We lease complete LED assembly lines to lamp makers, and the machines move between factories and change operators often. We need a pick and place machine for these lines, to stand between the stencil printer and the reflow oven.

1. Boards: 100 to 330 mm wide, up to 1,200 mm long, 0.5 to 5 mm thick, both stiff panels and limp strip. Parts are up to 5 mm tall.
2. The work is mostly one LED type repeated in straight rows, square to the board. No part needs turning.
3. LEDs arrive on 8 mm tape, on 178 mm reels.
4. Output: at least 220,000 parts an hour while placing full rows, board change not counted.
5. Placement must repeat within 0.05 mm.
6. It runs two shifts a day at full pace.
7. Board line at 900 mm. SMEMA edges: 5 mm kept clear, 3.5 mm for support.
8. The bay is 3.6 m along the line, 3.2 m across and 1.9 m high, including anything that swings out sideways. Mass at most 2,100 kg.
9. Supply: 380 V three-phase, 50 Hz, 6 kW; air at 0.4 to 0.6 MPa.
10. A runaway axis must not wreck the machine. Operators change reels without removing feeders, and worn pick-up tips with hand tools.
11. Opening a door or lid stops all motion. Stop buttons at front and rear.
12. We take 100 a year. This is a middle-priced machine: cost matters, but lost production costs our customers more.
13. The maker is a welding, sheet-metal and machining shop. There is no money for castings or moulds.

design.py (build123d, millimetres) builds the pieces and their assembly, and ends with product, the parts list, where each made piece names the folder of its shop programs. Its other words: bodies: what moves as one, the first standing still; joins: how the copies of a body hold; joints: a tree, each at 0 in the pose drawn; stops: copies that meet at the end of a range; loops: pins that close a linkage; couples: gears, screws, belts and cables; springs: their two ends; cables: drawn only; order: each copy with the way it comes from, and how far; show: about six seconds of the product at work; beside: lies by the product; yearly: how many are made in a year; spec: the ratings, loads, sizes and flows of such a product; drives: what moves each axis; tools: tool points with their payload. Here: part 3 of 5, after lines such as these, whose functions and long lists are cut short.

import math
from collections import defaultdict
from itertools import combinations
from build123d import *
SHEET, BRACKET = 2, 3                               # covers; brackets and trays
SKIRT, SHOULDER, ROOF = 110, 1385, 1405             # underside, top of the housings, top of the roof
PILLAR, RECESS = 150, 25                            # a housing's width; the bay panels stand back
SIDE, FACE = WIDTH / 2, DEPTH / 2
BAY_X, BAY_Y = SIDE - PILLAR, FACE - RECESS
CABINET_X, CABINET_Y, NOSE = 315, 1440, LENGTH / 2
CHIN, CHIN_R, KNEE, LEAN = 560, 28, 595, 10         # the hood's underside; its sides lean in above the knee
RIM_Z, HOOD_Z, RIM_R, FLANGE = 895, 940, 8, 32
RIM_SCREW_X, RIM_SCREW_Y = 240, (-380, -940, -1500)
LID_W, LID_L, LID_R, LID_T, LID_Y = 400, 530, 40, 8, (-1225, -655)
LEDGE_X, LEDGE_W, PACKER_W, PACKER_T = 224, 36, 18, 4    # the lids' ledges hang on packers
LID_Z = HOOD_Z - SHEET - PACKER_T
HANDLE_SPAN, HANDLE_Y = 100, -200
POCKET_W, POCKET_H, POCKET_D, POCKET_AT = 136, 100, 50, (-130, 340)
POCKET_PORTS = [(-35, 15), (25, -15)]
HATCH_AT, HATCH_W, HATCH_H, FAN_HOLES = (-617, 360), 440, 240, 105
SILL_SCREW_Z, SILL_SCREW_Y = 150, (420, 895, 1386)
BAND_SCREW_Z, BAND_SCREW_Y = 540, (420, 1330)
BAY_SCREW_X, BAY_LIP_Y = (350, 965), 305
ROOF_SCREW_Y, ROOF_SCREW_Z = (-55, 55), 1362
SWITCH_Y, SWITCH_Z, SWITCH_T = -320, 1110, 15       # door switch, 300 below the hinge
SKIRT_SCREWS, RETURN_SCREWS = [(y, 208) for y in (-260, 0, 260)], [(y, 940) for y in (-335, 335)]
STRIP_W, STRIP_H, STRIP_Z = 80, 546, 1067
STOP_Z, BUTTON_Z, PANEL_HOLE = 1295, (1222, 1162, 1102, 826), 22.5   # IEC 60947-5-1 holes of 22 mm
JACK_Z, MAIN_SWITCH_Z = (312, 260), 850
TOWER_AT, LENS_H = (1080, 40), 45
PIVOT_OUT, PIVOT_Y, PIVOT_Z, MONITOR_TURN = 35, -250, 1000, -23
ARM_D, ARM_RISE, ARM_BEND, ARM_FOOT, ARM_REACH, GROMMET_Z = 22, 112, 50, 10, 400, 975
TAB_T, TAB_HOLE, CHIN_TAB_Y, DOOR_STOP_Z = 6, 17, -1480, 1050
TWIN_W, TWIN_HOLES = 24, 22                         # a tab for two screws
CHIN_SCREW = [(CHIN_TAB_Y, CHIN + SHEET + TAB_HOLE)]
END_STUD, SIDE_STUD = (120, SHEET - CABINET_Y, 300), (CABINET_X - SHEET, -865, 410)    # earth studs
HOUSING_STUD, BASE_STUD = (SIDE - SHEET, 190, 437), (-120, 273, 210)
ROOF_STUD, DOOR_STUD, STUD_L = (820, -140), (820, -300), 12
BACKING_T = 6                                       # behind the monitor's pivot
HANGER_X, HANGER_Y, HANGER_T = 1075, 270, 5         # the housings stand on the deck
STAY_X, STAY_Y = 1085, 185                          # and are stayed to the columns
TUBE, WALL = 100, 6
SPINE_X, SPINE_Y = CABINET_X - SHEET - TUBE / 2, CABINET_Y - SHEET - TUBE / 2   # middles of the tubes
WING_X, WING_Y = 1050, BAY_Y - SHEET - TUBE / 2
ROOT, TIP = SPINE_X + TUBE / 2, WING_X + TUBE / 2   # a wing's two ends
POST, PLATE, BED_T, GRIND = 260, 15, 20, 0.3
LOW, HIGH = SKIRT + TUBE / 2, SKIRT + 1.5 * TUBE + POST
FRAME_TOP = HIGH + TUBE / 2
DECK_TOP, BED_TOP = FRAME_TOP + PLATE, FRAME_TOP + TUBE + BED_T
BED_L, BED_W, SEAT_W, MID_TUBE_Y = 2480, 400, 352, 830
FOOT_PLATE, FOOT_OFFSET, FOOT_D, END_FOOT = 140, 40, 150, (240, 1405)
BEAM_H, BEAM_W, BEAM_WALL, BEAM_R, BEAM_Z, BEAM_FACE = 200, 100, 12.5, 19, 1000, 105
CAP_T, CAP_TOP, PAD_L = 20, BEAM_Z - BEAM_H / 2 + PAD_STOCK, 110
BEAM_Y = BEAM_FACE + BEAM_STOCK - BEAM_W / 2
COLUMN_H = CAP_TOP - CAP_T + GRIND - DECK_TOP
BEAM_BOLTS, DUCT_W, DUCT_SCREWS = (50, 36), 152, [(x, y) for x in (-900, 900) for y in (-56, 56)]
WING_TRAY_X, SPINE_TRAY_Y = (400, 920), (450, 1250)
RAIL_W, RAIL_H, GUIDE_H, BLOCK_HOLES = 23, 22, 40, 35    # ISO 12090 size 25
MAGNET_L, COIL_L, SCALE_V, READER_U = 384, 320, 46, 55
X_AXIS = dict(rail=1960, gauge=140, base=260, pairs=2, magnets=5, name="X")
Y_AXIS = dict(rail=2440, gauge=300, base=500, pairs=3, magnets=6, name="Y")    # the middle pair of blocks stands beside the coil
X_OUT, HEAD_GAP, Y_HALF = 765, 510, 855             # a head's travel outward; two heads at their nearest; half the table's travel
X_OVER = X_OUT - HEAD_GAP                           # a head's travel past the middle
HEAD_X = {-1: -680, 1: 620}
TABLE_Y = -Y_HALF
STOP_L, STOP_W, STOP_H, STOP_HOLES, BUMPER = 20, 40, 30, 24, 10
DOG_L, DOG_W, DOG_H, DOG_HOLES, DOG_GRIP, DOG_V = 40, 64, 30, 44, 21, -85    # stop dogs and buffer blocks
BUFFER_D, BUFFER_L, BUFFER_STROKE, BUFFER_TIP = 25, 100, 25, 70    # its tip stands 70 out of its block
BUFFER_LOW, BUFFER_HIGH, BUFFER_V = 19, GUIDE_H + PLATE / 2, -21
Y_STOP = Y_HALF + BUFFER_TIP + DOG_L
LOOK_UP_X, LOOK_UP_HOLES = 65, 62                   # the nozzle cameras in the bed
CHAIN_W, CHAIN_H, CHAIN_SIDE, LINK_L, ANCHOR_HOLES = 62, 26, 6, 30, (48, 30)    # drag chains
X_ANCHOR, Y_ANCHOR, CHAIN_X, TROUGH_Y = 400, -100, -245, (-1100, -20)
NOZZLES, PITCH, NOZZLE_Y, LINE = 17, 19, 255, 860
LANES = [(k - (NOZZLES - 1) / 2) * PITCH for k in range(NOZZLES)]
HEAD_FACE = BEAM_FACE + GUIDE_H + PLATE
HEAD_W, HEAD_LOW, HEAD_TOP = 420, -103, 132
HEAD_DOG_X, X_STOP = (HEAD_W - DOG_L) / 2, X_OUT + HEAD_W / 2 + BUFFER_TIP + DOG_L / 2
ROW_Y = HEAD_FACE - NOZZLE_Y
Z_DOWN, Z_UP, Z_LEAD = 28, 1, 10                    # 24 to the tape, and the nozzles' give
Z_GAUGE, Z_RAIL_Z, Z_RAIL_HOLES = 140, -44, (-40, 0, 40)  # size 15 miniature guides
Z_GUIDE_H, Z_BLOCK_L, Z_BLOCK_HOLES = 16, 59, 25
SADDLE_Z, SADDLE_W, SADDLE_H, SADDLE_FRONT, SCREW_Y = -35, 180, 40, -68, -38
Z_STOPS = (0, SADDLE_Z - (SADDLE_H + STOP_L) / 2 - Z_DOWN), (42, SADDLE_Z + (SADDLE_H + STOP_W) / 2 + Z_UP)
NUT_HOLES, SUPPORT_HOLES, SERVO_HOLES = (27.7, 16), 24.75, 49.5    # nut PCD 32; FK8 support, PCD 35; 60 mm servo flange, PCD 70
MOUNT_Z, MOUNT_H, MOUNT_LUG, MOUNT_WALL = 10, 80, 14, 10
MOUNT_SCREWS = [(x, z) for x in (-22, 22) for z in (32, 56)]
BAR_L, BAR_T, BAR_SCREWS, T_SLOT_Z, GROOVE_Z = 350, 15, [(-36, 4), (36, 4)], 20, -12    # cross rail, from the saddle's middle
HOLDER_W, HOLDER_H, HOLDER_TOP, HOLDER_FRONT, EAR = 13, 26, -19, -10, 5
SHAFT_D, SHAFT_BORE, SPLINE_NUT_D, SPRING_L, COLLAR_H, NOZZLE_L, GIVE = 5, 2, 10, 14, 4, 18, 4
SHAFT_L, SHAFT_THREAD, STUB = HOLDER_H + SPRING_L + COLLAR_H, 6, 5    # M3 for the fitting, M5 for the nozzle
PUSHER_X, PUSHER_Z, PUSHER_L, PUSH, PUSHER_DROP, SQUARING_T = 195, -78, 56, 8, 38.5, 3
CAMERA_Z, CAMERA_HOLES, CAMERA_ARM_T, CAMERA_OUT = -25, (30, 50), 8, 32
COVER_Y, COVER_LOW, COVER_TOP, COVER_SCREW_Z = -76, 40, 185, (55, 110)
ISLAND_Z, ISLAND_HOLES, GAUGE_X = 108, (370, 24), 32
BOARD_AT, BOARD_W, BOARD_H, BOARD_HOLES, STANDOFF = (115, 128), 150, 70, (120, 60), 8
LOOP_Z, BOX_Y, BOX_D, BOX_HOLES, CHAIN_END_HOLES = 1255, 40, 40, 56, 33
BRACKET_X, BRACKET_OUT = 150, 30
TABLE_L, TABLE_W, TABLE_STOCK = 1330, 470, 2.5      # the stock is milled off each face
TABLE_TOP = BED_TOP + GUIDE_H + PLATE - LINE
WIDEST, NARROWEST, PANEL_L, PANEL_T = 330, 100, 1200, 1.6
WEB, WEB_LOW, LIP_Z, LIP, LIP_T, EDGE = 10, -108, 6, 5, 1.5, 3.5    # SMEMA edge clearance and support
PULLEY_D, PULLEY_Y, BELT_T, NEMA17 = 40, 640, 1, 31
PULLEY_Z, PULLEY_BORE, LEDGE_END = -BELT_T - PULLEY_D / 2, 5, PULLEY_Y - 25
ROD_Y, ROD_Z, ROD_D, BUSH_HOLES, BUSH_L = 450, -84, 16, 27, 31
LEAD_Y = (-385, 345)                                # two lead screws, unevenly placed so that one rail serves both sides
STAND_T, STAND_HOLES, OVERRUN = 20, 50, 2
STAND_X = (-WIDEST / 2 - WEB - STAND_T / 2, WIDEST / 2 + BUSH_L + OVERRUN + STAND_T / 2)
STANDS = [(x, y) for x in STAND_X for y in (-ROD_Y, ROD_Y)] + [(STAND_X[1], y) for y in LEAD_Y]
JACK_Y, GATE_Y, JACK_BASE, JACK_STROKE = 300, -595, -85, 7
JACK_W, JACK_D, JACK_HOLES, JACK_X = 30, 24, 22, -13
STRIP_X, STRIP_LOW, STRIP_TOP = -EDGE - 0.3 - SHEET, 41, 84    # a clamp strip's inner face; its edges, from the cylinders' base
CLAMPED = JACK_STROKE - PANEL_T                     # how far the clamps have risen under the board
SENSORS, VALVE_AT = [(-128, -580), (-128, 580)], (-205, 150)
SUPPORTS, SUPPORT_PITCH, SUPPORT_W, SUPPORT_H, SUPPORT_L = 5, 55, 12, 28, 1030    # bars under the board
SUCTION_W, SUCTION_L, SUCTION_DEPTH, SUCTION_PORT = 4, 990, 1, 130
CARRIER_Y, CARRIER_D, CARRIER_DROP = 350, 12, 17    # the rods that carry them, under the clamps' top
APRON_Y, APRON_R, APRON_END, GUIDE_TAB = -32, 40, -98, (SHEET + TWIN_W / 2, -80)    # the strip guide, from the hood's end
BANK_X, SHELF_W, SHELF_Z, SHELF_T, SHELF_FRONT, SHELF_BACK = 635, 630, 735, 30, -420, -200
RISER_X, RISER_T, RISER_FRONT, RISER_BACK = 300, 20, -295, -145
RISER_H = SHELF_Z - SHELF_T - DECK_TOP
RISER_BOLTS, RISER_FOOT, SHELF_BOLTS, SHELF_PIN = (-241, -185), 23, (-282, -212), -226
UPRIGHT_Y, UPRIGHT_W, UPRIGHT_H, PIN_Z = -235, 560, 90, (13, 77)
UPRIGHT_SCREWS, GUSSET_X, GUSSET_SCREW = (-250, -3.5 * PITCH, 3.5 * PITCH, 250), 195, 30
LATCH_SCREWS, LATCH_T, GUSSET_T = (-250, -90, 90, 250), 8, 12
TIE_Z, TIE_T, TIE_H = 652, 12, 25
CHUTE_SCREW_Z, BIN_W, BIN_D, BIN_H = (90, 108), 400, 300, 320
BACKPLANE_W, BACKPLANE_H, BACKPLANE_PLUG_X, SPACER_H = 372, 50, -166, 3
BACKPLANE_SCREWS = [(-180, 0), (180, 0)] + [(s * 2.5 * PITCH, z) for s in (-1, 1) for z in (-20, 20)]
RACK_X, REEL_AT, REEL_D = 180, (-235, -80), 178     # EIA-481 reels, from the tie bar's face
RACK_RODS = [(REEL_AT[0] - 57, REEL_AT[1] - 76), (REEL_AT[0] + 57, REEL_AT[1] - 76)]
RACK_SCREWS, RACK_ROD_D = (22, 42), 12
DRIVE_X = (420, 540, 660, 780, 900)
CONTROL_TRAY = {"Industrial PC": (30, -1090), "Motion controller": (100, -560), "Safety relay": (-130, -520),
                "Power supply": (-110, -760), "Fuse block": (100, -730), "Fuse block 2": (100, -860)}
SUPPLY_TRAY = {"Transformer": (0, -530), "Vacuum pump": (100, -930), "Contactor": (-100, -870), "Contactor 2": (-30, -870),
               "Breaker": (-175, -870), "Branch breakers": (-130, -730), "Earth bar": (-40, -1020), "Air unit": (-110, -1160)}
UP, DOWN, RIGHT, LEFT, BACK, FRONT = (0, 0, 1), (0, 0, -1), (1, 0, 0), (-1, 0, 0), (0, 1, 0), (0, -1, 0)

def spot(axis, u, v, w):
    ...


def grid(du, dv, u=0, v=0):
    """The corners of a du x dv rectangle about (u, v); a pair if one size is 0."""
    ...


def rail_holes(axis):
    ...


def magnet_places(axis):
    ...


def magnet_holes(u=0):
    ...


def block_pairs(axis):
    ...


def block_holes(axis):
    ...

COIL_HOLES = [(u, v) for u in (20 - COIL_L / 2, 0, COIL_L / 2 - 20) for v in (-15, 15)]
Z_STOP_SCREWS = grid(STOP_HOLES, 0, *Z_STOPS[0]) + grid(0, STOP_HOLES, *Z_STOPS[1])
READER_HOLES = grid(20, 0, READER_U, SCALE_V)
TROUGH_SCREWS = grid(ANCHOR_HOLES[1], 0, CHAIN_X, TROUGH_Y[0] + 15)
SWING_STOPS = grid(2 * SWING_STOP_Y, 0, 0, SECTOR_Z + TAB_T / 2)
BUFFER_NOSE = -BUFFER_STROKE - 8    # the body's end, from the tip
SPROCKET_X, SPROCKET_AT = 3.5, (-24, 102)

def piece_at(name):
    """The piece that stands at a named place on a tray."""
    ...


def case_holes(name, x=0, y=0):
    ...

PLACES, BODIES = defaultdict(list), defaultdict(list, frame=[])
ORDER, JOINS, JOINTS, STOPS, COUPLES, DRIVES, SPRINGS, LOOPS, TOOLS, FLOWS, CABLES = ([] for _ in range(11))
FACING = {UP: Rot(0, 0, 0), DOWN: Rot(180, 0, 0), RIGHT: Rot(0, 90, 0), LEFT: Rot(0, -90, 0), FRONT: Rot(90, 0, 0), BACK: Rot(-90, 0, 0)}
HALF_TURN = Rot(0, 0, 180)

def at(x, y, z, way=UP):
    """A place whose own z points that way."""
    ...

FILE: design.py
class Site:
    """A frame of reference on one body. What is put there joins that body and the order of assembly."""

    def __init__(self, place=Location(), body="frame", steps=ORDER):
        self.place, self.body, self.steps = place, body, steps

    def moved(self, place):
        return Site(self.place * place, self.body, self.steps)

    def on(self, body):
        return Site(self.place, body, self.steps)

    def aside(self):
        return Site(self.place, self.body, [])

    def point(self, x, y, z):
        return [round(v, 3) for v in (self.place * Pos(x, y, z)).position]

    def way(self, way):
        return [round(b - a, 3) for a, b in zip(self.point(0, 0, 0), self.point(*way))]

    def via(self, x, y, z, way):
        return [self.body, self.point(x, y, z), self.way(way)]

    def copy(self, piece, place=Location(), **joins):
        PLACES[piece].append(self.place * place)
        name = f"{piece}-{len(PLACES[piece])}"
        BODIES[self.body].append(name)
        for how, others in joins.items():
            JOINS.extend([name, other, how] for other in ([others] if isinstance(others, str) else others))
        return name

    def step(self, names, way, travel):
        self.steps.append({"put": names, "from": self.way(way), "travel": travel})

    def put(self, piece, place=Location(), way=UP, travel=60, **joins):
        name = self.copy(piece, place, **joins)
        self.step([name], way, travel)
        return name

    def row(self, piece, places, way=UP, travel=60, **joins):
        names = [self.copy(piece, place, **joins) for place in places]
        self.step(names, way, travel)
        return names

    def screws(self, piece, way, spots, level):
        """Screws whose heads bear on a face that looks that way."""
        axis = "XYZ"[[abs(v) for v in way].index(1)]
        return self.row(piece, [at(*spot(axis, u, v, level), way) for u, v in spots], way, int(piece.split("x")[-1]) + 2)

    def clinch(self, m, sheet, way, spots, level):
        """Nuts pressed into the face of a sheet that looks that way."""
        axis = "XYZ"[[abs(v) for v in way].index(1)]
        self.row(f"Clinch nut M{m}", [at(*spot(axis, u, v, level), way) for u, v in spots], way, 5, press=sheet)

    def reach_in(self, piece, place, *moves, **joins):
        """A piece that goes in round a corner; the moves lead from its place outward."""
        name = self.copy(piece, place, **joins)
        self.steps.append({"put": [name], "path": [self.way(move) for move in moves]})
        return name

    def take(self, group, name, way=UP, travel=60):
        """Puts in what was built aside."""
        self.steps.append({"group": name, "steps": group.steps})
        self.step(["@" + name], way, travel)

    def lift_in(self, group, name, *moves):
        """Puts in what was built aside, by several moves."""
        self.steps += [{"group": name, "steps": group.steps}, {"put": ["@" + name], "path": [self.way(move) for move in moves]}]

    def joint(self, name, kind, where, axis, **more):
        """A joint on this body; gives the site of the body that it moves."""
        JOINTS.append({"name": name, "type": kind, "on": self.body, "moves": name, "at": self.point(*where), "axis": self.way(axis), **more})
        return self.on(name)


def stop(joint, value, a, b):
    STOPS.append({"joint": joint, "at": value, "between": [a, b]})


def drive(joint, fixed, moving, rated, peak, speed, **more):
    DRIVES.append({"joint": joint, "by": [fixed, moving], "rated": rated, "peak": peak, "speed": speed, **more})


def cable(d, finish, *through):
    CABLES.append({"d": d, "finish": finish, "through": list(through)})


FLOOR = Site()
HALVES = {"front": FLOOR, "rear": FLOOR.moved(HALF_TURN)}
SIDES = {"left": -1, "right": 1}
POWER, SIGNAL, HOSE, EARTH, LINKS = "#d9701a plastic", "black rubber", "#3f7fd0 plastic", "#9bb832 plastic", "black plastic"


def weld_base():
    """Tubes and plates, each welded to all that it touches."""
    members = []
    long, cross, end = 2 * SPINE_Y + TUBE, 2 * SPINE_X - TUBE, 2 * WING_Y - TUBE

    def lay(piece, size, spots, z, shift=0):
        for half in HALVES.values():
            for x, y in spots:
                members.append((half.put(piece, Pos(x - shift, y, z), UP, 150), half.point(x, y, z), size))

    wing, wings = TIP - ROOT, grid(0, 2 * WING_Y, (ROOT + TIP) / 2)
    for z, spine, side, rungs in ((LOW, "Spine sill", "Wing sill", (WING_Y, SPINE_Y)), (HIGH, "Spine rail", "Wing rail", (WING_Y, MID_TUBE_Y, SPINE_Y))):
        lay(spine, (TUBE, long, TUBE), [(SPINE_X, 0)], z)
        lay("Cross tube", (cross, TUBE, TUBE), [(0, y) for y in rungs], z)
        lay(side, (wing, TUBE, TUBE), wings, z, wing / 2)
        lay("End tube", (TUBE, end, TUBE), [(WING_X, 0)], z)
        if z == LOW:
            FLOOR.put("Earth stud", Pos(*BASE_STUD), weld="Cross tube-1")
            lay("Post", (TUBE, TUBE, POST), grid(0, 2 * SPINE_Y, -SPINE_X) + grid(0, 2 * WING_Y, -SPINE_X) + grid(0, 2 * WING_Y, -WING_X), (LOW + HIGH) / 2)
    lay("Bed tube", (TUBE, long, TUBE), [(Y_AXIS["gauge"] / 2 - 10, 0)], HIGH + TUBE)
    members.append((FLOOR.put("Bed plate", Pos(0, 0, BED_TOP) * Rot(0, 0, 90)), [0, 0, FRAME_TOP + TUBE + BED_T / 2], (BED_W, BED_L, BED_T)))
    feet = []
    for k, half in enumerate(HALVES.values(), 1):
        deck = half.put("Deck", Pos(ROOT, 0, FRAME_TOP))
        members.append((deck, half.point((ROOT + TIP) / 2, 0, FRAME_TOP + PLATE / 2), (wing, 2 * WING_Y + TUBE, PLATE)))
        column = half.put("Column", Pos(WING_X, 0, DECK_TOP), weld=deck)
        half.put("Column cap", Pos(WING_X, 0, DECK_TOP + COLUMN_H), weld=column)
        half.put("Skirt angle", Pos(TIP, 0, 0), RIGHT, weld=f"End tube-{k}")
        for s in (-1, 1):
            for x, y, turn in ((*END_FOOT, 0), (SPINE_X, WING_Y, 180), (BAY_SCREW_X[1], WING_Y, 0)):
                plate = half.put("Foot plate", Pos(x, s * y, SKIRT) * Rot(0, 0, turn + 45 * (s - 1)), DOWN, 40)
                members.append((plate, half.point(x, s * y, SKIRT - PLATE / 2), (TUBE, TUBE, PLATE)))
                feet.append(half.point(x, s * y, 0)[:2])
    for (a, p, size_a), (b, q, size_b) in combinations(members, 2):
        gaps = sorted(abs(u - v) - (m + n) / 2 for u, v, m, n in zip(p, q, size_a, size_b))
        if abs(gaps[2]) < 0.01 and gaps[1] < -1:
            JOINS.append([a, b, "weld"])    # MIG
    for k, (x, y) in enumerate(feet):
        foot = FLOOR.aside()
        foot.put("Foot", Pos(x, y, 0))
        foot.put("Foot nut", Pos(x, y, SKIRT - PLATE - 18), UP, 90)
        FLOOR.take(foot, f"foot {k + 1}", DOWN, 80)


TRAY_TOP = SKIRT + TUBE + BRACKET


def fit_electrics():
    def fit_unit(tray, sheet, name, x, y):
        tray.clinch(5, sheet, DOWN, case_holes(name, x, y), TRAY_TOP - BRACKET)
        tray.put(name, Pos(x, y, TRAY_TOP))
        tray.screws("Cap screw M5x10", UP, case_holes(name, x, y), TRAY_TOP + 4)

    for (end, half), piece, units, first in zip(HALVES.items(), ("Control tray", "Supply tray"), (CONTROL_TRAY, SUPPLY_TRAY), ("Stepper drive", "Servo drive")):
        tray = half.aside()
        sheet = tray.put("Drive tray", Pos(sum(WING_TRAY_X) / 2, 0, TRAY_TOP - BRACKET))
        for x in DRIVE_X:
            fit_unit(tray, sheet, first if x == DRIVE_X[0] else "Servo drive", x, 0)
        half.lift_in(tray, f"{end} drives", (0, 0, 10), (0, -640, 0), (0, 0, 500))
        for x, y in [p for x in WING_TRAY_X for p in grid(0, 2 * WING_Y, x)]:
            half.reach_in("Cap screw M5x10", Pos(x, y, TRAY_TOP), (0, 0, 30), (0, y, 0), (0, 0, 500))
        tray = half.aside()
        sheet = tray.put(piece, Pos(0, -sum(SPINE_TRAY_Y) / 2, TRAY_TOP - BRACKET))
        for name, (x, y) in units.items():
            fit_unit(tray, sheet, piece_at(name), x, y)
        half.lift_in(tray, piece.lower(), (0, 0, 10), (620, 0, 0), (0, 0, 500))
        for x, y in [p for y in SPINE_TRAY_Y for p in grid(2 * SPINE_X, 0, 0, -y)]:
            half.reach_in("Cap screw M5x10", Pos(x, y, TRAY_TOP), (0, 0, 30), (x, 0, 0), (0, 0, 500))


def fit_track(seat, axis, bed):
    """Rails, magnets and scale of a linear axis; the seat's x runs along it."""
    gauge = (-axis["gauge"] / 2, axis["gauge"] / 2)
    seat.row(axis["name"] + " rail", [Pos(0, v, 0) for v in gauge])
    seat.screws("Cap screw M6x20", UP, [(u, v) for u in rail_holes(axis) for v in gauge], RAIL_H - 9)
    seat.row("Magnet plate", [Pos(u, 0, 0) for u in magnet_places(axis)])
    seat.screws("Cap screw M5x12", UP, [p for u in magnet_places(axis) for p in magnet_holes(u)], 5)
    seat.put("Scale tape", Pos(0, SCALE_V, 0), glue=bed)


def fit_slide(slide, axis, plate, way, sunk):
    """Blocks on the rails, and the plate built up aside with its coil and read head."""
    for pair in block_pairs(axis)[::way[0]]:
        slide.row("Guide block", [Pos(u, v, 0) for u, v in pair], way, 700)
    bench = slide.moved(Pos(0, 0, GUIDE_H)).aside()
    name = bench.put(plate)
    coil = bench.put("Motor coil", Pos(0, 0, -GUIDE_H), DOWN)
    bench.screws("Cap screw M5x16" if sunk else "Cap screw M5x20", UP, COIL_HOLES, PLATE - 5.5 * sunk)
    bench.put("Read head", Pos(READER_U, SCALE_V, -GUIDE_H), DOWN)
    bench.screws("Cap screw M3x20", UP, READER_HOLES, PLATE)
    return bench, name, coil


def fit_dog(site):
    dog = site.put("Stop dog")
    site.screws("Cap screw M8x35", UP, grid(0, DOG_HOLES), DOG_GRIP)
    return dog


def fit_buffer(site, name, height=BUFFER_LOW, reach=BUFFER_TIP):
    """A shock absorber whose plunger looks toward -x; its stroke lies beyond the axis's range."""
    bench, face = site.aside(), -DOG_L / 2
    tip = at(face - reach, 0, height, LEFT)
    bench.put("Buffer block" if height == BUFFER_LOW else "Buffer post")
    plunger = bench.joint(name, "slide", (face - reach - BUFFER_NOSE, 0, height), RIGHT, range=[0, BUFFER_STROKE])
    pair = [bench.copy("Buffer body", tip), plunger.copy("Buffer plunger", tip)]
    bench.step(pair, LEFT, 70)
    bench.put("Buffer nut", at(face, 0, height, LEFT), LEFT, reach + 5)
    site.take(bench, name)
    site.row("Cap screw M8x35", [Pos(*p, DOG_GRIP) for p in grid(0, DOG_HOLES)], UP, 85)
    for value in (0, BUFFER_STROKE):
        stop(name, value, *pair)
    return pair[1]


def fit_anchor(site):
    site.put("Chain anchor")
    site.screws("Button screw M5x16", UP, grid(0, ANCHOR_HOLES[1], ANCHOR_HOLES[0]), 4)


def magnet_under(site):
    here = site.place.position
    return f"Magnet plate-{1 + min(range(len(PLACES['Magnet plate'])), key=lambda k: (PLACES['Magnet plate'][k].position - here).length)}"


def fit_stepper(rail, y, z, rotor, joint):
    place = at(WEB, y, z, LEFT)
    pair = [rail.copy("Belt motor" if rotor == "Belt rotor" else "Width motor", place), rail.on(joint).copy(rotor, place)]
    rail.step(pair, RIGHT, 30 if rotor == "Belt rotor" else 400)
    rail.screws("Cap screw M3x12", LEFT, grid(NEMA17, NEMA17, y, z), 3.2)
    return pair


def fit_jacks(rail, name, piece, spots, raised, **more):
    """Air cylinders on a conveyor rail that lift a clamp strip or the board stop."""
    lift = rail.joint(name, "slide", (JACK_X, spots[0], JACK_BASE), UP, range=[-raised, JACK_STROKE - raised], **more)
    bench = rail.moved(Pos(0, 0, JACK_BASE)).aside()
    moving = bench.moved(Pos(0, 0, raised)).on(lift.body)
    lifted = moving.put(piece, Pos(0, sum(spots) / len(spots), 0))
    for y in spots:
        pair = [bench.copy("Lift cylinder", Pos(0, y, 0)), moving.copy("Lift piston", Pos(0, y, 0))]
        bench.step(pair, LEFT, 30)
        moving.screws("Cap screw M3x16", LEFT, grid(14, 0, y, 48), -19)
    rail.take(bench, name, LEFT, 40)
    rail.screws("Cap screw M3x30", LEFT, [p for y in spots for p in grid(JACK_HOLES, 0, y, JACK_BASE + 20)], -JACK_D)
    drive(name, *pair, 90 * len(spots), 110 * len(spots), 100)
    for value in (0, JACK_STROKE):
        stop(name, value - raised, *pair)
    return lifted


def fit_conveyor_rail(rail, side, other_clamp):
    """One side of the conveyor with its belt, drive and clamp."""
    rail.put("Conveyor rail")
    driven = rail.joint(f"{side} belt", "hinge", (0, PULLEY_Y, PULLEY_Z), RIGHT)
    motor, rotor = fit_stepper(rail, PULLEY_Y, PULLEY_Z, "Belt rotor", driven.body)
    pulley = driven.put("Drive pulley", at(0, PULLEY_Y, PULLEY_Z, LEFT), LEFT, 20)
    driven.screws("Set screw M3x5", UP, [(-9, PULLEY_Y)], PULLEY_Z + 7)
    drive(driven.body, motor, rotor, 0.3, 0.45, 2800)
    idle = rail.joint(f"{side} idler", "hinge", (0, -PULLEY_Y, PULLEY_Z), RIGHT).moved(at(0, -PULLEY_Y, PULLEY_Z, LEFT)).aside()
    idler = idle.put("Idler pulley")
    idle.step([idle.copy("Bearing outer", Pos(0, 0, 2), press=idler), idle.on(rail.body).copy("Bearing inner", Pos(0, 0, 2))], UP, 10)
    rail.put("Idler spacer", at(0, -PULLEY_Y, PULLEY_Z, LEFT), LEFT, 20)
    rail.take(idle, idle.body, LEFT, 20)
    rail.screws("Cap screw M5x16", LEFT, [(-PULLEY_Y, PULLEY_Z)], -7)
    belt = rail.copy("Edge belt", Pos(0, 0, PULLEY_Z))
    rail.steps.append({"put": [belt], "in_place": "wound"})    # an endless belt, stretched over its pulleys
    COUPLES.append({"follows": idle.body, "drive": driven.body, "between": [idler, pulley], "belt": belt})
    return fit_jacks(rail, f"{side} clamp", f"{side.capitalize()} clamp strip", (-JACK_Y, JACK_Y), CLAMPED, after=other_clamp)


STRIP_FACE = WIDEST / 2 + STRIP_X
SUPPORT_X = [(k - (SUPPORTS - 1) / 2) * SUPPORT_PITCH for k in range(SUPPORTS)]
PACKED = [(f"support {k + 1}", (k + 0.5) * SUPPORT_W - STRIP_FACE - x) for k, x in enumerate(SUPPORT_X)]

def fit_supports(bench):
    """Two rods reach from the fixed clamp strip through the sliding rail, so the bars on them rise with both clamps.

    The bars are slid by hand to suit the board, and a closing rail pushes them along; packed, they take 60 of the narrowest 88.
    """
    top, rod_y = bench.on("fixed clamp").moved(Pos(0, 0, LIP_Z - PANEL_T)), (-CARRIER_Y, CARRIER_Y)
    rods = top.row("Carrier rod", [Pos(-STRIP_FACE, y, -CARRIER_DROP) for y in rod_y], RIGHT)
    top.screws("Button screw M6x12", LEFT, [(y, -CARRIER_DROP) for y in rod_y], -STRIP_FACE - SHEET)
    faces, bars, ports = [x - SUPPORT_W / 2 for x in SUPPORT_X[1:]] + [STRIP_FACE], [], []
    for k, (x, face, (name, packed)) in enumerate(zip(SUPPORT_X, faces, PACKED)):
        slide = top.joint(name, "slide", (x, CARRIER_Y, -CARRIER_DROP), RIGHT, range=[packed, face - x - SUPPORT_W / 2], after=dict(PACKED[:k]))
        bar = slide.moved(Pos(x, 0, 0) * Rot(0, 0, 180 * (k + 1))).aside()
        bars.append((JOINTS[-1], bar.put("Support bar")))
        ports.append(bar.moved(at(0, SUCTION_PORT, -SUPPORT_H, DOWN)))
        ports[-1].put("Twin elbow")
        top.take(bar, name, RIGHT, WIDEST)
        plungers = slide.row("Spring plunger", [at(x, y, -CARRIER_DROP - CARRIER_D / 2 - 11.98, DOWN) for y in rod_y], DOWN, 10)
        JOINTS[-1]["holds_by"] = [plungers[0], rods[0]]
    return bars, ports


def fit_table():
    seat = FLOOR.moved(Pos(0, 0, BED_TOP) * Rot(0, 0, 90))
    fit_track(seat, Y_AXIS, "Bed plate-1")
    ends = [fit_buffer(seat.moved(Pos(s * Y_STOP, DOG_V, 0) * Rot(0, 0, 90 - 90 * s)), f"{end} table buffer") for end, s in zip(HALVES, (-1, 1))]
    # A camera looks up at each beam's nozzles while the table is away; both heads bring all 17 over it.
    cameras = grid(0, 2 * NOZZLE_Y, LOOK_UP_X)
    FLOOR.row("Nozzle camera", [Pos(x, y, BED_TOP) for x, y in cameras], UP, 130)
    FLOOR.screws("Button screw M4x10", UP, [p for x, y in cameras for p in grid(0, LOOK_UP_HOLES, x, y)], BED_TOP + 4)
    FLOOR.put("Chain trough", Pos(0, 0, FRAME_TOP))
    FLOOR.screws("Button screw M5x10", UP, TROUGH_SCREWS, FRAME_TOP + SHEET)
    fit_anchor(FLOOR.moved(Pos(CHAIN_X, Y_ANCHOR, FRAME_TOP + SHEET) * Rot(0, 0, 90)))

    travel = [-Y_HALF - TABLE_Y, Y_HALF - TABLE_Y]
    slide = seat.moved(Pos(TABLE_Y, 0, 0)).joint("table", "slide", (0, 0, RAIL_H), RIGHT, range=travel)
    bench, plate, coil = fit_slide(slide, Y_AXIS, "Table plate", LEFT, False)
    dog = fit_dog(bench.moved(at(0, DOG_V, 0, DOWN)))
    for value, end in zip(travel, ends):
        stop("table", value, dog, end)
    fit_anchor(bench.moved(at(Y_ANCHOR, -CHAIN_X, 0, DOWN)))
    bench.put("Junction box", at(0, TABLE_W / 2, PLATE / 2, BACK), BACK)
    bench.screws("Cap screw M4x12", BACK, grid(BOX_HOLES, 0, 0, PLATE / 2), TABLE_W / 2 + 4)
    slide.take(bench, "table")
    slide.screws("Cap screw M6x22", UP, block_holes(Y_AXIS), GUIDE_H + PLATE)
    drive("table", magnet_under(slide), coil, 360, 720, 1000)

    table = FLOOR.moved(Pos(0, TABLE_Y, LINE)).on("table")
    table.row("Board sensor", [Pos(x, y, TABLE_TOP) for x, y in SENSORS])
    table.put("Table valves", Pos(*VALVE_AT, TABLE_TOP))
    table.screws("Cap screw M4x12", UP, [p for x, y in SENSORS for p in grid(0, 32, x, y)] + grid(0, 70, *VALVE_AT), TABLE_TOP + 4)

    # The conveyor is built from the fixed rail across to the far stands, and set on the table as one.
    # Both clamps rise together; they hold the board with 180 N, and the table's 720 N asks 105.
    bench, rod_y = table.aside(), (-ROD_Y, ROD_Y)
    fixed = bench.moved(Pos(-WIDEST / 2, 0, 0) * HALF_TURN)
    fixed_strip = fit_conveyor_rail(fixed, "fixed", {"sliding clamp": -CLAMPED})
    fit_jacks(fixed, "board stop", "Stop finger", (GATE_Y,), 0)
    spindles = [bench.joint(f"{end} width screw", "hinge", (0, y, ROD_Z), RIGHT).body for end, y in zip(HALVES, LEAD_Y)]
    steppers = [fit_stepper(fixed, -y, ROD_Z, "Width screw", spindle) for y, spindle in zip(LEAD_Y, spindles)]
    bench.row("Rod stand", [Pos(STAND_X[0], y, ROD_Z) for y in rod_y], LEFT)
    bush_screws = [p for y in rod_y for p in grid(BUSH_HOLES, BUSH_HOLES, y, ROD_Z)]
    bench.screws("Cap screw M4x30", LEFT, bush_screws, STAND_X[0] - STAND_T / 2)
    rods = bench.row("Width rod", [Pos(0, y, ROD_Z) for y in rod_y], RIGHT)
    collars = [bench.put("Stop collar", at(NARROWEST - WIDEST / 2 - 6, y, ROD_Z, LEFT), RIGHT, 310, clamp=rod) for y, rod in zip(rod_y, rods)]
    bars, ports = fit_supports(bench)
    sliding = bench.moved(Pos(WIDEST / 2, 0, 0)).joint("rail width", "slide", (0, 0, ROD_Z), RIGHT, range=[NARROWEST - WIDEST, OVERRUN], after=dict(PACKED)).aside()
    sliding_strip = fit_conveyor_rail(sliding, "sliding", {"fixed clamp": PANEL_T})
    bushings = sliding.row("Ball bushing", [Pos(0, y, ROD_Z) for y in rod_y], LEFT)
    sliding.screws("Cap screw M4x12", LEFT, bush_screws, -6)
    nuts = sliding.row("Width nut", [at(0, y, ROD_Z, LEFT) for y in LEAD_Y], LEFT)
    sliding.screws("Cap screw M3x10", LEFT, [p for y in LEAD_Y for p in grid(16, 0, y, ROD_Z)], -3.5)
    bench.take(sliding, "sliding rail", RIGHT, 80)
    stands = bench.row("Rod stand", [Pos(x, y, ROD_Z) for x, y in STANDS[2:]], RIGHT)
    for y, stand in zip(LEAD_Y, stands[2:]):
        bench.put("Screw bush", at(STAND_X[1] + STAND_T / 2, y, ROD_Z, LEFT), RIGHT, press=stand)
    bench.screws("Set screw M5x10", UP, STANDS[:4], ROD_Z + ROD_D / 2 + 9.99)
    table.take(bench, "conveyor")
    table.screws("Cap screw M6x65", UP, [p for x, y in STANDS for p in grid(0, STAND_HOLES, x, y)], ROD_Z + 20)
    for spindle, (_, screw), nut in zip(spindles, steppers, nuts):
        COUPLES.append({"follows": spindle, "drive": "rail width", "ratio": -180, "between": [screw, nut], "unit": True})
    drive("rail width", *steppers[0], 400, 600, 10)    # two motors in step keep the rail parallel
    stop("rail width", NARROWEST - WIDEST, bushings[0], collars[0])
    stop("rail width", OVERRUN, bushings[0], stands[0])
    abreast = [fixed_strip, *(bar for _, bar in bars), sliding_strip]
    for k, (joint, bar) in enumerate(bars):
        for value, neighbour in zip(joint["range"], abreast[k::2]):
            stop(joint["name"], value, bar, neighbour)
    TOOLS.append({"on": plate, "at": table.point(0, 0, TABLE_TOP), "payload_kg": 3})
    wire_table(table, table.on("rail width"), ports)


def fit_nozzles(lift, name):
    """The cross rail with 17 holders; each is lined up with its feeder, and clamped by a screw and a slot nut.

    Finer pitches on the board are filled in passes between each other; for another row pitch, the bank is changed too.
    A spring holds each spline shaft down, with its fitting on the nut, and gives when the nozzle lands.
    """
    bench, face = lift.aside(), SADDLE_FRONT - BAR_T
    bench.put("Cross rail", Pos(0, SADDLE_FRONT, 0))
    bench.row("Slot nut", [at(x, face + 2, T_SLOT_Z, BACK) for x in LANES], RIGHT, 340)
    lift.take(bench, f"{name} cross rail", FRONT)
    lift.screws("Cap screw M5x20", FRONT, BAR_SCREWS, SADDLE_FRONT - 9.5)
    row = lambda z: [Pos(x, ROW_Y, z) for x in LANES]
    low = HOLDER_TOP - HOLDER_H
    tip = HOLDER_TOP - SHAFT_L - NOZZLE_L
    holders = lift.row("Nozzle holder", row(0), FRONT)
    lift.screws("Cap screw M3x10", FRONT, [(x, T_SLOT_Z) for x in LANES], face - EAR)
    nuts = lift.row("Spline nut", row(HOLDER_TOP), DOWN, 30)
    lift.screws("Set screw M3x5", FRONT, [(x, low + HOLDER_H / 2) for x in LANES], ROW_Y - SPLINE_NUT_D / 2 - 4)
    lanes = [lift.moved(place).joint(f"{name} nozzle {k + 1}", "slide", (0, 0, low), UP, range=[0, GIVE]) for k, place in enumerate(row(0))]
    springs = lift.row("Nozzle spring", row(low - SPRING_L), DOWN, 25)
    shafts = [lane.copy("Nozzle shaft", Pos(0, 0, HOLDER_TOP)) for lane in lanes]
    lift.step(shafts, DOWN, 45)
    fittings = [lane.copy("Filter fitting", Pos(0, 0, HOLDER_TOP)) for lane in lanes]
    lift.step(fittings, UP, 10)
    nozzles = [lane.copy("Nozzle", Pos(0, 0, HOLDER_TOP - SHAFT_L)) for lane in lanes]
    lift.step(nozzles, DOWN, 8)
    for lane, nut, fitting, spring, shaft in zip(lanes, nuts, fittings, springs, shafts):
        stop(lane.body, 0, fitting, nut)
        stop(lane.body, GIVE, shaft, nut)
        SPRINGS.append({"copy": spring, "from": [lift.body, lane.point(0, 0, low)], "to": [lane.body, lane.point(0, 0, low - SPRING_L)]})
    TOOLS.append({"on": nozzles[NOZZLES // 2], "at": lift.point(0, ROW_Y, tip), "payload_kg": 0.05})
    FLOWS.append({"of": "air", "bar": 0.8, "in": lift.point(0, ROW_Y, tip + 1), "out": lift.point(0, ROW_Y, HOLDER_TOP + 15), "bore": 0.9})    # 0.8 bar of vacuum
    return lanes


def fit_lift(head, name):
    """Z: servo, coupling, ball screw, and the saddle on two miniature guides."""
    gauge = (-Z_GAUGE / 2, Z_GAUGE / 2)
    head.row("Z rail", [Pos(x, 0, Z_RAIL_Z) for x in gauge], FRONT)
    head.screws("Cap screw M3x12", FRONT, [(x, Z_RAIL_Z + z) for x in gauge for z in Z_RAIL_HOLES], -5.5)
    lift = head.joint(f"{name} Z", "slide", (0, SCREW_Y, SADDLE_Z), UP, range=[-Z_DOWN, Z_UP]).moved(Pos(0, 0, SADDLE_Z))
    spindle = head.joint(f"{name} Z screw", "hinge", (0, SCREW_Y, MOUNT_Z), UP).body
    lift.row("Z block", [Pos(x, 0, 0) for x in gauge], UP, 80)
    ends = head.row("Stop block", [at(x, 0, z, FRONT) * Rot(0, 0, turn) for (x, z), turn in zip(Z_STOPS, (90, 0))], FRONT)
    head.row("Cap screw M6x25", [at(x, -STOP_H / 2, z, FRONT) for x, z in Z_STOP_SCREWS], FRONT)
    bench = lift.aside()
    saddle = bench.put("Saddle")
    for value, end in zip((-Z_DOWN, Z_UP), ends):
        stop(lift.body, value, saddle, end)
    nut, screw = bench.copy("Ball nut", Pos(0, SCREW_Y, SADDLE_H / 2)), bench.on(spindle).copy("Ball screw", Pos(0, SCREW_Y, MOUNT_Z - SADDLE_Z))
    bench.step([nut, screw], UP, 80)
    bench.screws("Cap screw M4x16", UP, grid(*NUT_HOLES, 0, SCREW_Y), SADDLE_H / 2 + 8)
    lift.take(bench, f"{name} saddle", FRONT)
    lift.row("Cap screw M3x20", [at(u, -Z_GUIDE_H - 16, v, FRONT) for x in gauge for u, v in grid(Z_BLOCK_HOLES, Z_BLOCK_HOLES, x)], FRONT)
    head.put("Motor mount", Pos(0, 0, MOUNT_Z), UP, 130)
    head.screws("Cap screw M6x20", FRONT, [(x, MOUNT_Z + z) for x, z in MOUNT_SCREWS], -MOUNT_WALL)
    line = head.moved(Pos(0, SCREW_Y, MOUNT_Z))
    line.step([line.copy("Screw support"), line.on(spindle).copy("Support rings", press=screw)], UP, 90)    # a push fit with the unit's lock nut
    line.screws("Cap screw M3x12", UP, grid(SUPPORT_HOLES, SUPPORT_HOLES), 21)
    coupling = line.on(spindle).put("Coupling", Pos(0, 0, 30), clamp=screw)
    servo, rotor = line.copy("Z servo", Pos(0, 0, MOUNT_H)), line.on(spindle).copy("Z rotor", Pos(0, 0, MOUNT_H), clamp=coupling)
    line.step([servo, rotor], UP, 60)
    line.screws("Cap screw M5x16", UP, grid(SERVO_HOLES, SERVO_HOLES), MOUNT_H + 8)
    COUPLES.append({"follows": spindle, "drive": lift.body, "ratio": -360 / Z_LEAD, "between": [screw, nut], "unit": True})
    drive(lift.body, servo, rotor, 360, 1080, 500, brake=True)
    return fit_nozzles(lift, name)


# Cameras stand 250 from a head's middle. An outer one passes over its whole bank; the inner one over the whole board, for the fiducials.
CAMERA_SIDES = {"front left": -1, "front right": 1, "rear left": 1}


def fit_head(half, seat, name, s, other):
    """Gives its carriage, and what meets the other head on the beam."""
    x, outward, inward = HEAD_X[s], (s, 0, 0), (-s, 0, 0)
    travel = sorted((-s * X_OVER - x, s * X_OUT - x))
    slide = seat.moved(Pos(x, 0, 0)).joint(f"{name} X", "slide", (0, 0, RAIL_H), RIGHT, range=travel, after={f"{other} X": -s * X_OUT - HEAD_X[-s]})
    bench, carriage, coil = fit_slide(slide, X_AXIS, "Carriage", outward, True)
    drive(slide.body, magnet_under(slide), coil, 360, 720, 2500)
    head = half.moved(Pos(x, -HEAD_FACE, BEAM_Z)).on(slide.body)
    plate = Site(head.place, head.body, bench.steps)

    # Squaring bar on two guided cylinders
    bar = plate.joint(f"{name} squaring", "slide", (0, 0, PUSHER_Z), FRONT, range=[0, PUSH])
    for u in (-PUSHER_X, PUSHER_X):
        pair = [plate.copy("Squaring cylinder", Pos(u, 0, PUSHER_Z)), bar.copy("Squaring slide", Pos(u, 0, PUSHER_Z))]
        plate.step(pair, FRONT, 30)
    plate.screws("Cap screw M4x25", BACK, grid(2 * PUSHER_X, 24, 0, PUSHER_Z), PLATE)
    bar = bar.moved(Pos(0, -PUSHER_L - 7, PUSHER_Z - PUSHER_DROP))
    bar.put("Squaring bar", way=DOWN)
    bar.screws("Button screw M3x10", DOWN, grid(14, 0, -PUSHER_X) + grid(14, 0, PUSHER_X), -SQUARING_T)
    drive(bar.body, *pair, 100, 125, 200)
    for value in (0, PUSH):
        stop(bar.body, value, *pair)
    slide.take(bench, f"{name} carriage")
    slide.screws("Cap screw M6x16", UP, block_holes(X_AXIS), GUIDE_H + PLATE - 6.5)
    inner_end = head.moved(at(-s * HEAD_DOG_X, 0, BUFFER_V, FRONT))
    guard = fit_buffer(inner_end, f"{name} head buffer", reach=HEAD_GAP - HEAD_W) if s > 0 else fit_dog(inner_end)
    lanes = fit_lift(head, name)

    # Cover with the valves in front and their board behind
    bench, inside = head.aside(), COVER_Y + STANDOFF
    cover = bench.put("Head cover")
    bench.clinch(4, cover, BACK, grid(*ISLAND_HOLES, 0, ISLAND_Z), COVER_Y + SHEET)
    bench.row("Standoff", [at(u, COVER_Y, v, BACK) for u, v in grid(*BOARD_HOLES, *BOARD_AT)], FRONT, 12, press=cover)
    bench.put("Head board", at(BOARD_AT[0], inside, BOARD_AT[1], BACK), BACK, 100)
    bench.screws("Button screw M3x6", BACK, grid(*BOARD_HOLES, *BOARD_AT), inside + 1.6)
    bench.put("Valve island", Pos(0, COVER_Y, ISLAND_Z), FRONT)
    bench.screws("Button screw M4x10", FRONT, grid(*ISLAND_HOLES, 0, ISLAND_Z), COVER_Y - 6)
    bench.row("Vacuum switch", [Pos(u, COVER_Y - 21, ISLAND_Z + 20) for u in (-GAUGE_X, GAUGE_X)])
    head.take(bench, f"{name} cover", FRONT, 100)
    for way in (LEFT, RIGHT):
        head.screws("Button screw M4x10", way, [(PLATE / 2, z) for z in COVER_SCREW_Z], way[0] * (HEAD_W / 2 + SHEET))
    if eye := CAMERA_SIDES.get(name):
        way, face = (eye, 0, 0), eye * (HEAD_W / 2 + CAMERA_ARM_T)
        head.put("Camera arm", Pos(face - eye * CAMERA_ARM_T / 2, 0, CAMERA_Z), way, 30)
        head.screws("Cap screw M4x16", way, [(PLATE / 2, CAMERA_Z + z) for z in CAMERA_HOLES], face)
        head.put("Head camera", Pos(face, ROW_Y, CAMERA_Z) * Rot(0, 0, 90 - 90 * eye), way, 30)
        head.screws("Cap screw M4x12", way, [(ROW_Y, CAMERA_Z + z) for z in CAMERA_HOLES], face + 4 * eye)

    # Cable bracket with the junction box and the drag chain's end
    bench = head.moved(Pos(s * BRACKET_X, 0, HEAD_TOP)).aside()
    bracket = bench.put("Right cable bracket" if s > 0 else "Left cable bracket")
    middle = HEAD_FACE - BOX_Y, LOOP_Z - BEAM_Z - HEAD_TOP
    bench.clinch(4, bracket, outward, grid(0, BOX_HOLES, *middle), s * BRACKET_OUT)
    box = bench.moved(at(s * (BRACKET_OUT - BRACKET), *middle, inward))
    box.put("Junction box")
    box.screws("Button screw M4x10", UP, grid(BOX_HOLES, 0), 4)
    box.put("Chain flange", Pos(0, 0, BOX_D - 4))
    box.screws("Cap screw M3x12", UP, grid(CHAIN_END_HOLES, 0), BOX_D + 3)
    head.take(bench, f"{name} cable bracket")
    head.screws("Cap screw M6x16", UP, grid(20, 0, s * BRACKET_X, PLATE / 2), HEAD_TOP + BRACKET)
    wire_head(half, head, lanes, s, eye)
    return carriage, guard


def fit_gantry():
    top, seats = BEAM_Z + BEAM_H / 2, {}
    for end, half in HALVES.items():
        seat = seats[end] = half.moved(at(0, -BEAM_FACE, BEAM_Z, FRONT))
        beam, floor = seat.put("Beam", way=BACK), BEAM_Z - BEAM_H / 2 + BEAM_WALL
        for x in (-WING_X, WING_X):
            half.put("Dowel 10x30", Pos(x, -BEAM_Y, floor - 28), UP, 230, press=beam)
            half.row("Cap screw M12x25", [Pos(u, v, floor) for u, v in grid(*BEAM_BOLTS, x, -BEAM_Y)], UP, 230)
        fit_track(seat, X_AXIS, beam)
    FLOOR.put("Cable duct", Pos(0, 0, top))
    FLOOR.screws("Button screw M5x10", UP, DUCT_SCREWS, top + SHEET)
    for end, half in HALVES.items():
        names = {s: f"{end} {side}" for side, s in SIDES.items()}
        for s in names:
            fit_anchor(half.moved(Pos(s * X_ANCHOR, -BOX_Y, top + SHEET) * Rot(0, 0, 90 - 90 * s)))
        carriages, guards = zip(*[fit_head(half, seats[end], name, s, names[-s]) for s, name in names.items()])
        for (s, name), carriage in zip(names.items(), carriages):
            plunger = fit_buffer(seats[end].moved(Pos(s * X_STOP, BUFFER_V, 0) * Rot(0, 0, 90 - 90 * s)), f"{name} end buffer", BUFFER_HIGH)
            stop(f"{name} X", s * X_OUT - HEAD_X[s], carriage, plunger)
            stop(f"{name} X", -s * X_OVER - HEAD_X[s], *guards[::-s])


def fit_bank(half, name, s):
    """Bay panel, risers, shelf and upright with 17 feeder stations."""
    middle = s * sum(BAY_SCREW_X) / 2
    half.put("Bay panel", Pos(middle, -BAY_Y, 0), FRONT)
    half.screws("Button screw M5x10", FRONT, [(s * x, SILL_SCREW_Z) for x in BAY_SCREW_X], -BAY_Y)
    half.screws("Button screw M5x10", UP, [(s * x, -BAY_LIP_Y) for x in BAY_SCREW_X], DECK_TOP + SHEET)
    bank = half.moved(Pos(s * BANK_X, 0, 0))
    bank.row("Riser", [Pos(x, 0, DECK_TOP) for x in (-RISER_X, RISER_X)])
    bank.row("Cap screw M8x35", [Pos(x, y, DECK_TOP + RISER_FOOT) for y in RISER_BOLTS for x in (-RISER_X, RISER_X)], UP, RISER_H + 20)
    bank.put("Tape chute", Pos(0, RISER_BACK, DECK_TOP), UP, 130)
    bank.screws("Button screw M5x10", BACK, [p for z in CHUTE_SCREW_Z for p in grid(2 * RISER_X, 0, 0, DECK_TOP + z)], RISER_BACK + SHEET)
    bank.put("Tie bar", Pos(0, RISER_FRONT - TIE_T, TIE_Z), FRONT)
    bank.screws("Cap screw M8x25", FRONT, grid(2 * RISER_X, 0, 0, TIE_Z), RISER_FRONT - TIE_T)
    bench = bank.moved(Pos(0, 0, SHELF_Z)).aside()
    shelf, back = bench.put("Feeder shelf"), UPRIGHT_Y + PLATE
    bench.put("Feeder upright", Pos(0, UPRIGHT_Y, 0))
    bench.row("Gusset", [Pos(x, UPRIGHT_Y, 0) for x in (-GUSSET_X, GUSSET_X)], FRONT)
    bench.screws("Cap screw M6x40", DOWN, [(x, UPRIGHT_Y + PLATE / 2) for x in UPRIGHT_SCREWS] + grid(2 * GUSSET_X, 0, 0, UPRIGHT_Y - GUSSET_SCREW), -SHELF_T)
    bench.screws("Cap screw M6x25", BACK, grid(2 * GUSSET_X, 0, 0, 2 * GUSSET_SCREW - 10), back)
    bench.put("Latch bar", Pos(0, SHELF_FRONT, -SHELF_T / 2 - 2), FRONT)
    bench.screws("Button screw M5x20", FRONT, [(x, -SHELF_T / 2 - 2) for x in LATCH_SCREWS], SHELF_FRONT - LATCH_T)
    screws, board = [(x, UPRIGHT_H / 2 + z) for x, z in BACKPLANE_SCREWS], bench.moved(at(0, back + SPACER_H + 1.6, UPRIGHT_H / 2, FRONT)).aside()
    bench.row("Board spacer", [at(x, back, z, BACK) for x, z in screws], BACK)
    board.row("Feeder socket", [Pos(x, 0, 1.6) for x in LANES], solder=board.put("Backplane"))
    bench.take(board, f"{name} backplane", BACK)
    bench.screws("Cap screw M3x12", BACK, screws, back + SPACER_H + 1.6)
    bank.take(bench, f"{name} shelf", FRONT, 150)
    bank.row("Dowel 6x30", [Pos(x, SHELF_PIN, SHELF_Z - SHELF_T - 12) for x in (-RISER_X, RISER_X)], press=shelf)
    bank.screws("Cap screw M8x35", UP, [p for y in SHELF_BOLTS for p in grid(2 * RISER_X, 0, 0, y)], SHELF_Z - 10)
    return shelf


def load_bank(half, name, s, shelf):
    """Reel rack, feeders, reels and the bin for spent tape; the rear banks are loaded."""
    bank = half.moved(Pos(s * BANK_X, 0, 0))
    rack = bank.moved(Pos(0, RISER_FRONT - TIE_T, TIE_Z))
    bench = rack.aside()
    comb = bench.put("Reel comb", Pos(0, *REEL_AT))
    for x, way in ((-RACK_X - BRACKET, LEFT), (RACK_X, RIGHT)):
        bench.put("Rack side", Pos(x, 0, 0), way, weld=comb)
    rods = bench.row("Rack rod", [Pos(0, y, z) for y, z in RACK_RODS], DOWN, 200)
    for way in (LEFT, RIGHT):
        bench.screws("Button screw M6x12", way, RACK_RODS, way[0] * (RACK_X + BRACKET))
    rack.take(bench, f"{name} rack", FRONT)
    rack.screws("Button screw M6x12", FRONT, [(x + dx, 0) for x in (-RACK_X - BRACKET, RACK_X) for dx in RACK_SCREWS], -BRACKET)
    for k, x in enumerate(LANES):
        lane = bank.moved(Pos(x, UPRIGHT_Y, SHELF_Z))
        index = lane.joint(f"{name} feeder {k + 1}", "hinge", (0, *SPROCKET_AT), LEFT)
        pair = [lane.copy("Feeder", clamp=shelf), index.copy("Feeder sprocket", Pos(0, *SPROCKET_AT))]    # its own lever grips the latch bar
        lane.step(pair, FRONT, 220)
        drive(index.body, *pair, 0.2, 0.4, 360)
        cable(2, "white plastic", rack.via(x, REEL_AT[0], REEL_AT[1] + 76, FRONT), lane.via(0, -410, 10, UP), lane.via(0, -360, 85, BACK))    # 8 mm carrier tape
    reels = [rack.copy("Reel", at(x, *REEL_AT, RIGHT), rests=rods) for x in LANES]
    rack.steps.append({"put": reels, "path": [rack.way((0, 0, REEL_D / 2 + 5)), rack.way((0, -300, 0))]})    # under the fitted feeders
    bank.put("Waste bin", Pos(0, -BAY_Y - 2 - BIN_D / 2, 0), FRONT)


def load_board():
    """The board comes in through the slot; the clamp strips press it up under the rails' lips."""
    table = FLOOR.moved(Pos(0, TABLE_Y, LINE + LIP_Z)).on("table")
    table.joint("board", "slide", (0, 0, 0), FRONT, range=[0, 1400], loose=True).put("LED panel", way=FRONT, travel=1400)


def panel_mount(site, piece, where, way, grip):
    """A part in a 22 mm hole, with its nut behind the panel."""
    name = site.put(piece, at(*where, way), way, 70)
    behind = tuple(-v for v in way)
    site.put("Panel nut", at(*(p + grip * v for p, v in zip(where, behind)), behind), behind, 65)
    return name


def fit_strip_guide(nose, cover):
    """It stands still in the slot; the table stays inside the hood."""
    nose.row("Twin tab", [Pos(s * (TABLE_W / 2 + BRACKET + TAB_T / 2), *GUIDE_TAB) for s in (-1, 1)], BACK, weld=cover)
    guide = nose.aside()
    apron = guide.put("Strip guide")
    for x, way in ((-TABLE_W / 2 - BRACKET, LEFT), (TABLE_W / 2, RIGHT)):
        guide.put("Guide arm", Pos(x, 0, 0), way, weld=apron)    # TIG
    nose.take(guide, "strip guide", BACK, 130)
    for way in (LEFT, RIGHT):
        nose.screws("Button screw M5x10", way, grid(0, TWIN_HOLES, *GUIDE_TAB), -way[0] * TABLE_W / 2)


def fit_hood(half, end):
    """End and fan side are welded; the vent side is only screwed on, and comes off to reach the electrics."""
    bench = half.aside()
    cover = bench.put("End cover")
    bench.put("Screw tab", Pos(CABINET_X - SHEET, CHIN_TAB_Y, CHIN + SHEET) * Rot(0, 0, 90), RIGHT, weld=cover)
    bench.put("Earth stud", at(*END_STUD, BACK), BACK, weld=cover)
    if end == "front":
        fit_strip_guide(bench.moved(Pos(0, -NOSE, LINE)), cover)
    side = bench.put("Fan side", way=LEFT, weld=cover)    # TIG, dressed flush
    bench.clinch(4, side, RIGHT, grid(HATCH_W - 40, HATCH_H - 40, *HATCH_AT), SHEET - CABINET_X)
    pocket = bench.moved(Pos(POCKET_AT[0], SHEET - CABINET_Y + POCKET_D, POCKET_AT[1]))
    pocket.put("Socket pocket", way=BACK, weld=cover)
    for piece, (x, z) in zip(("Panel socket", "Panel socket") if end == "front" else ("Gland", "Air inlet"), POCKET_PORTS):
        panel_mount(pocket, piece, (x, 0, z), FRONT, SHEET)
    top = bench.moved(Pos(0, 0, RIM_Z)).aside()
    rim = top.put("Hood rim")
    for x, y in [p for y in RIM_SCREW_Y for p in grid(2 * RIM_SCREW_X, 0, 0, y)]:
        top.reach_in("Clinch nut M4", Pos(x, y, SHEET), (0, 0, 5), (-x / 4, 0, 0), (0, 0, -60), press=rim)
    ledges = []
    for s in (-1, 1):
        edge = top.moved(Pos(s * LEDGE_X, sum(LID_Y) / 2, LID_Z - RIM_Z))
        packer = edge.put("Ledge packer", Pos(-s * PACKER_W / 2, 0, 0), DOWN, weld=rim)    # TIG tacks
        ledges.append(edge.put("Lid ledge", Pos(-s * LEDGE_W / 2, 0, 0), DOWN, weld=packer))
    top.put("Rim end", Pos(0, -NOSE, 0), FRONT, weld=rim)
    right = half.way(RIGHT)[0]    # the side away from the table's cables
    top.row("Lid switch", [Pos(right * (LID_W / 2 - 2), y, LID_Z - RIM_Z - SHEET) for y in LID_Y], DOWN, glue=ledges[right > 0])
    bench.take(top, f"{end} rim")
    bench.screws("Button screw M4x6", DOWN, [(-RIM_SCREW_X, y) for y in RIM_SCREW_Y], RIM_Z - SHEET)
    half.lift_in(bench, f"{end} hood", (0, -20, 0), (-4, 0, 0), (0, -1400, 0))
    panel = half.aside()
    panel.put("Earth stud", at(*SIDE_STUD, LEFT), LEFT, weld=panel.put("Vent side"))
    half.lift_in(panel, f"{end} vent side", (STUD_L + 3, 0, 0), (0, -1400, 0))
    half.screws("Button screw M5x10", RIGHT, CHIN_SCREW, CABINET_X)
    for y in RIM_SCREW_Y:    # through the lids' openings
        opening = min(LID_Y, key=lambda lid: abs(lid - y))
        half.reach_in("Button screw M4x6", at(RIM_SCREW_X, y, RIM_Z - SHEET, DOWN), (0, 0, -8), (-100, 0, 0), (0, opening - y, 0), (0, 0, 900))
    for way in (LEFT, RIGHT):
        half.screws("Button screw M5x10", way, [(-y, SILL_SCREW_Z) for y in SILL_SCREW_Y] + [(-y, BAND_SCREW_Z) for y in BAND_SCREW_Y], way[0] * CABINET_X)
    wall = half.moved(Pos(-CABINET_X, *HATCH_AT))
    hatch = wall.aside()
    hatch.put("Fan hatch")
    hatch.put("Fan", FACING[RIGHT], RIGHT)
    hatch.put("Fan filter", at(-SHEET, 0, 0, LEFT), LEFT)
    hatch.screws("Button screw M4x12", LEFT, grid(FAN_HOLES, FAN_HOLES), -SHEET - 3)
    wall.take(hatch, f"{end} fan", LEFT)
    wall.screws("Button screw M4x6", LEFT, grid(HATCH_W - 40, HATCH_H - 40), -SHEET)
    for k, y in enumerate(LID_Y):
        lid = half.moved(Pos(0, y, LID_Z) * Rot(0, 0, 180 * k)).aside()
        pane = lid.put("Lid", rests=ledges)
        lid.put("Door magnet", Pos((-1) ** k * right * (LID_W / 2 - 21), 0, 0) * Rot(0, 0, 90), DOWN, glue=pane)
        lid.put("Lid handle", Pos(0, HANDLE_Y, LID_T))
        lid.screws("Button screw M5x16", DOWN, grid(HANDLE_SPAN, 0, 0, HANDLE_Y), 0)
        half.take(lid, f"{end} lid {k + 1}", UP, 20)


def fit_housing(half, side):
    """An end housing with its button strip; half puts it at +x."""
    middle = SIDE - PILLAR / 2
    bench = half.moved(Pos(middle, 0, 0)).aside()
    cap = bench.put(f"{side.capitalize()} cap", Pos(0, 0, SHOULDER))
    bench.clinch(4, cap, RIGHT, [(y, ROOF_SCREW_Z) for y in ROOF_SCREW_Y], SHEET - PILLAR / 2)
    shell = bench.put(f"{side.capitalize()} housing", way=DOWN, weld=cap)
    bench.row("Housing hanger", [Pos(HANGER_X - middle, y, DECK_TOP) for y in (-HANGER_Y, HANGER_Y)], LEFT, 160, weld=shell)
    inside = Site(half.place, steps=bench.steps)
    for s, way in ((1, UP), (-1, DOWN)):
        inside.reach_in("Housing stay", at(STAY_X, s * STAY_Y, CAP_TOP + HANGER_T / 2, way), (0, -40 * s, 0), (-300, 0, 0), weld=shell)
    inside.clinch(4, shell, RIGHT, RETURN_SCREWS, BAY_X + SHEET)
    inside.screws("Button screw M4x6", LEFT, RETURN_SCREWS, BAY_X)
    inside.put("Twin tab", at(BAY_X - TAB_T / 2, SWITCH_Y, SWITCH_Z, FRONT), LEFT, weld=shell)
    inside.row("Tie rail", [Pos(SIDE - SHEET, 0, z) for z in (520, 680, 1050)], LEFT, 160, weld=shell)
    inside.put("Earth stud", at(*HOUSING_STUD, LEFT), LEFT, 160, weld=shell)
    if side == "right":
        inside.reach_in("Pivot backing", Pos(SIDE - SHEET, PIVOT_Y, PIVOT_Z), (-30, 0, 0), (0, 60, 0), (-300, 0, 0), weld=shell)
    seat = FACE - SHEET - BUMPER
    inside.row("Screw tab", [at(BAY_X, y, DOOR_STOP_Z, LEFT) for y in (-seat, seat - TAB_T)], LEFT, weld=shell)
    inside.put("Door switch", Pos(BAY_X - TAB_T, SWITCH_Y, SWITCH_Z), LEFT)    # the magnet is 20 away at 3 degrees
    inside.screws("Button screw M5x20", LEFT, grid(TWIN_HOLES, 0, SWITCH_Y, SWITCH_Z), BAY_X - TAB_T - SWITCH_T)
    bumpers = [inside.put("Bumper", at(BAY_X - TAB_HOLE, way[1] * seat, DOOR_STOP_Z, way), way, 30) for way in (FRONT, BACK)]
    pillar = Site(Pos(SIDES[side] * middle, 0, 0), steps=bench.steps)
    pillar.put("Button strip", Pos(0, -FACE, STRIP_Z), FRONT)
    for z in BUTTON_Z:
        panel_mount(pillar, "Push button", (0, -FACE - SHEET, z), FRONT, 2 * SHEET)
    for y, way, grip in ((-FACE - SHEET, FRONT, 2 * SHEET), (FACE, BACK, SHEET)):
        pillar.put("Stop ring", at(0, y, STOP_Z, way), way)
        panel_mount(pillar, "Stop button", (0, y + 1.5 * way[1], STOP_Z), way, grip + 1.5)
    if side == "left":
        panel_mount(pillar, "Main switch", (0, FACE, MAIN_SWITCH_Z), BACK, SHEET)
    else:
        for z in JACK_Z:
            panel_mount(pillar, "Panel socket", (0, -FACE, z), FRONT, SHEET)
        panel_mount(pillar, "Gland", (PILLAR / 2, PIVOT_Y, GROMMET_Z), RIGHT, SHEET + BACKING_T)
        pillar.put("Pivot block", Pos(PILLAR / 2 + PIVOT_OUT, PIVOT_Y, PIVOT_Z), RIGHT)
        pillar.screws("Cap screw M6x20", LEFT, grid(28, 30, PIVOT_Y, PIVOT_Z + 27), PILLAR / 2 - SHEET - BACKING_T)
        bumpers += pillar.row("Bumper", [at(PILLAR / 2, PIVOT_Y + y, PIVOT_Z + z, RIGHT) for y, z in SWING_STOPS], RIGHT)
        tower = pillar.moved(Pos(TOWER_AT[0] - middle, TOWER_AT[1], SHOULDER))
        lenses = [tower.copy(f"{colour} lens", Pos(0, 0, 138 + k * LENS_H)) for k, colour in enumerate(("Green", "Amber", "Red"))]
        tower.step([tower.copy("Tower stem"), *lenses], UP, 30)
        tower.put("Panel nut", at(0, 0, -SHEET, DOWN), DOWN, 30)
    half.take(bench, f"{side} housing", RIGHT, 160)
    for s in (-1, 1):
        half.reach_in("Cap screw M8x16", Pos(HANGER_X, s * HANGER_Y, DECK_TOP + HANGER_T), (0, 0, 200), (-100, 0, 0), (0, 400 * s, 0), (0, 0, 900))
        half.reach_in("Cap screw M8x16", Pos(STAY_X, s * STAY_Y, CAP_TOP + HANGER_T), (0, 0, 20), (0, 100 * s, 0), (-110, 0, 0), (0, 400 * s, 0), (0, 0, 900))
    half.screws("Button screw M5x10", RIGHT, SKIRT_SCREWS, SIDE)
    return bumpers
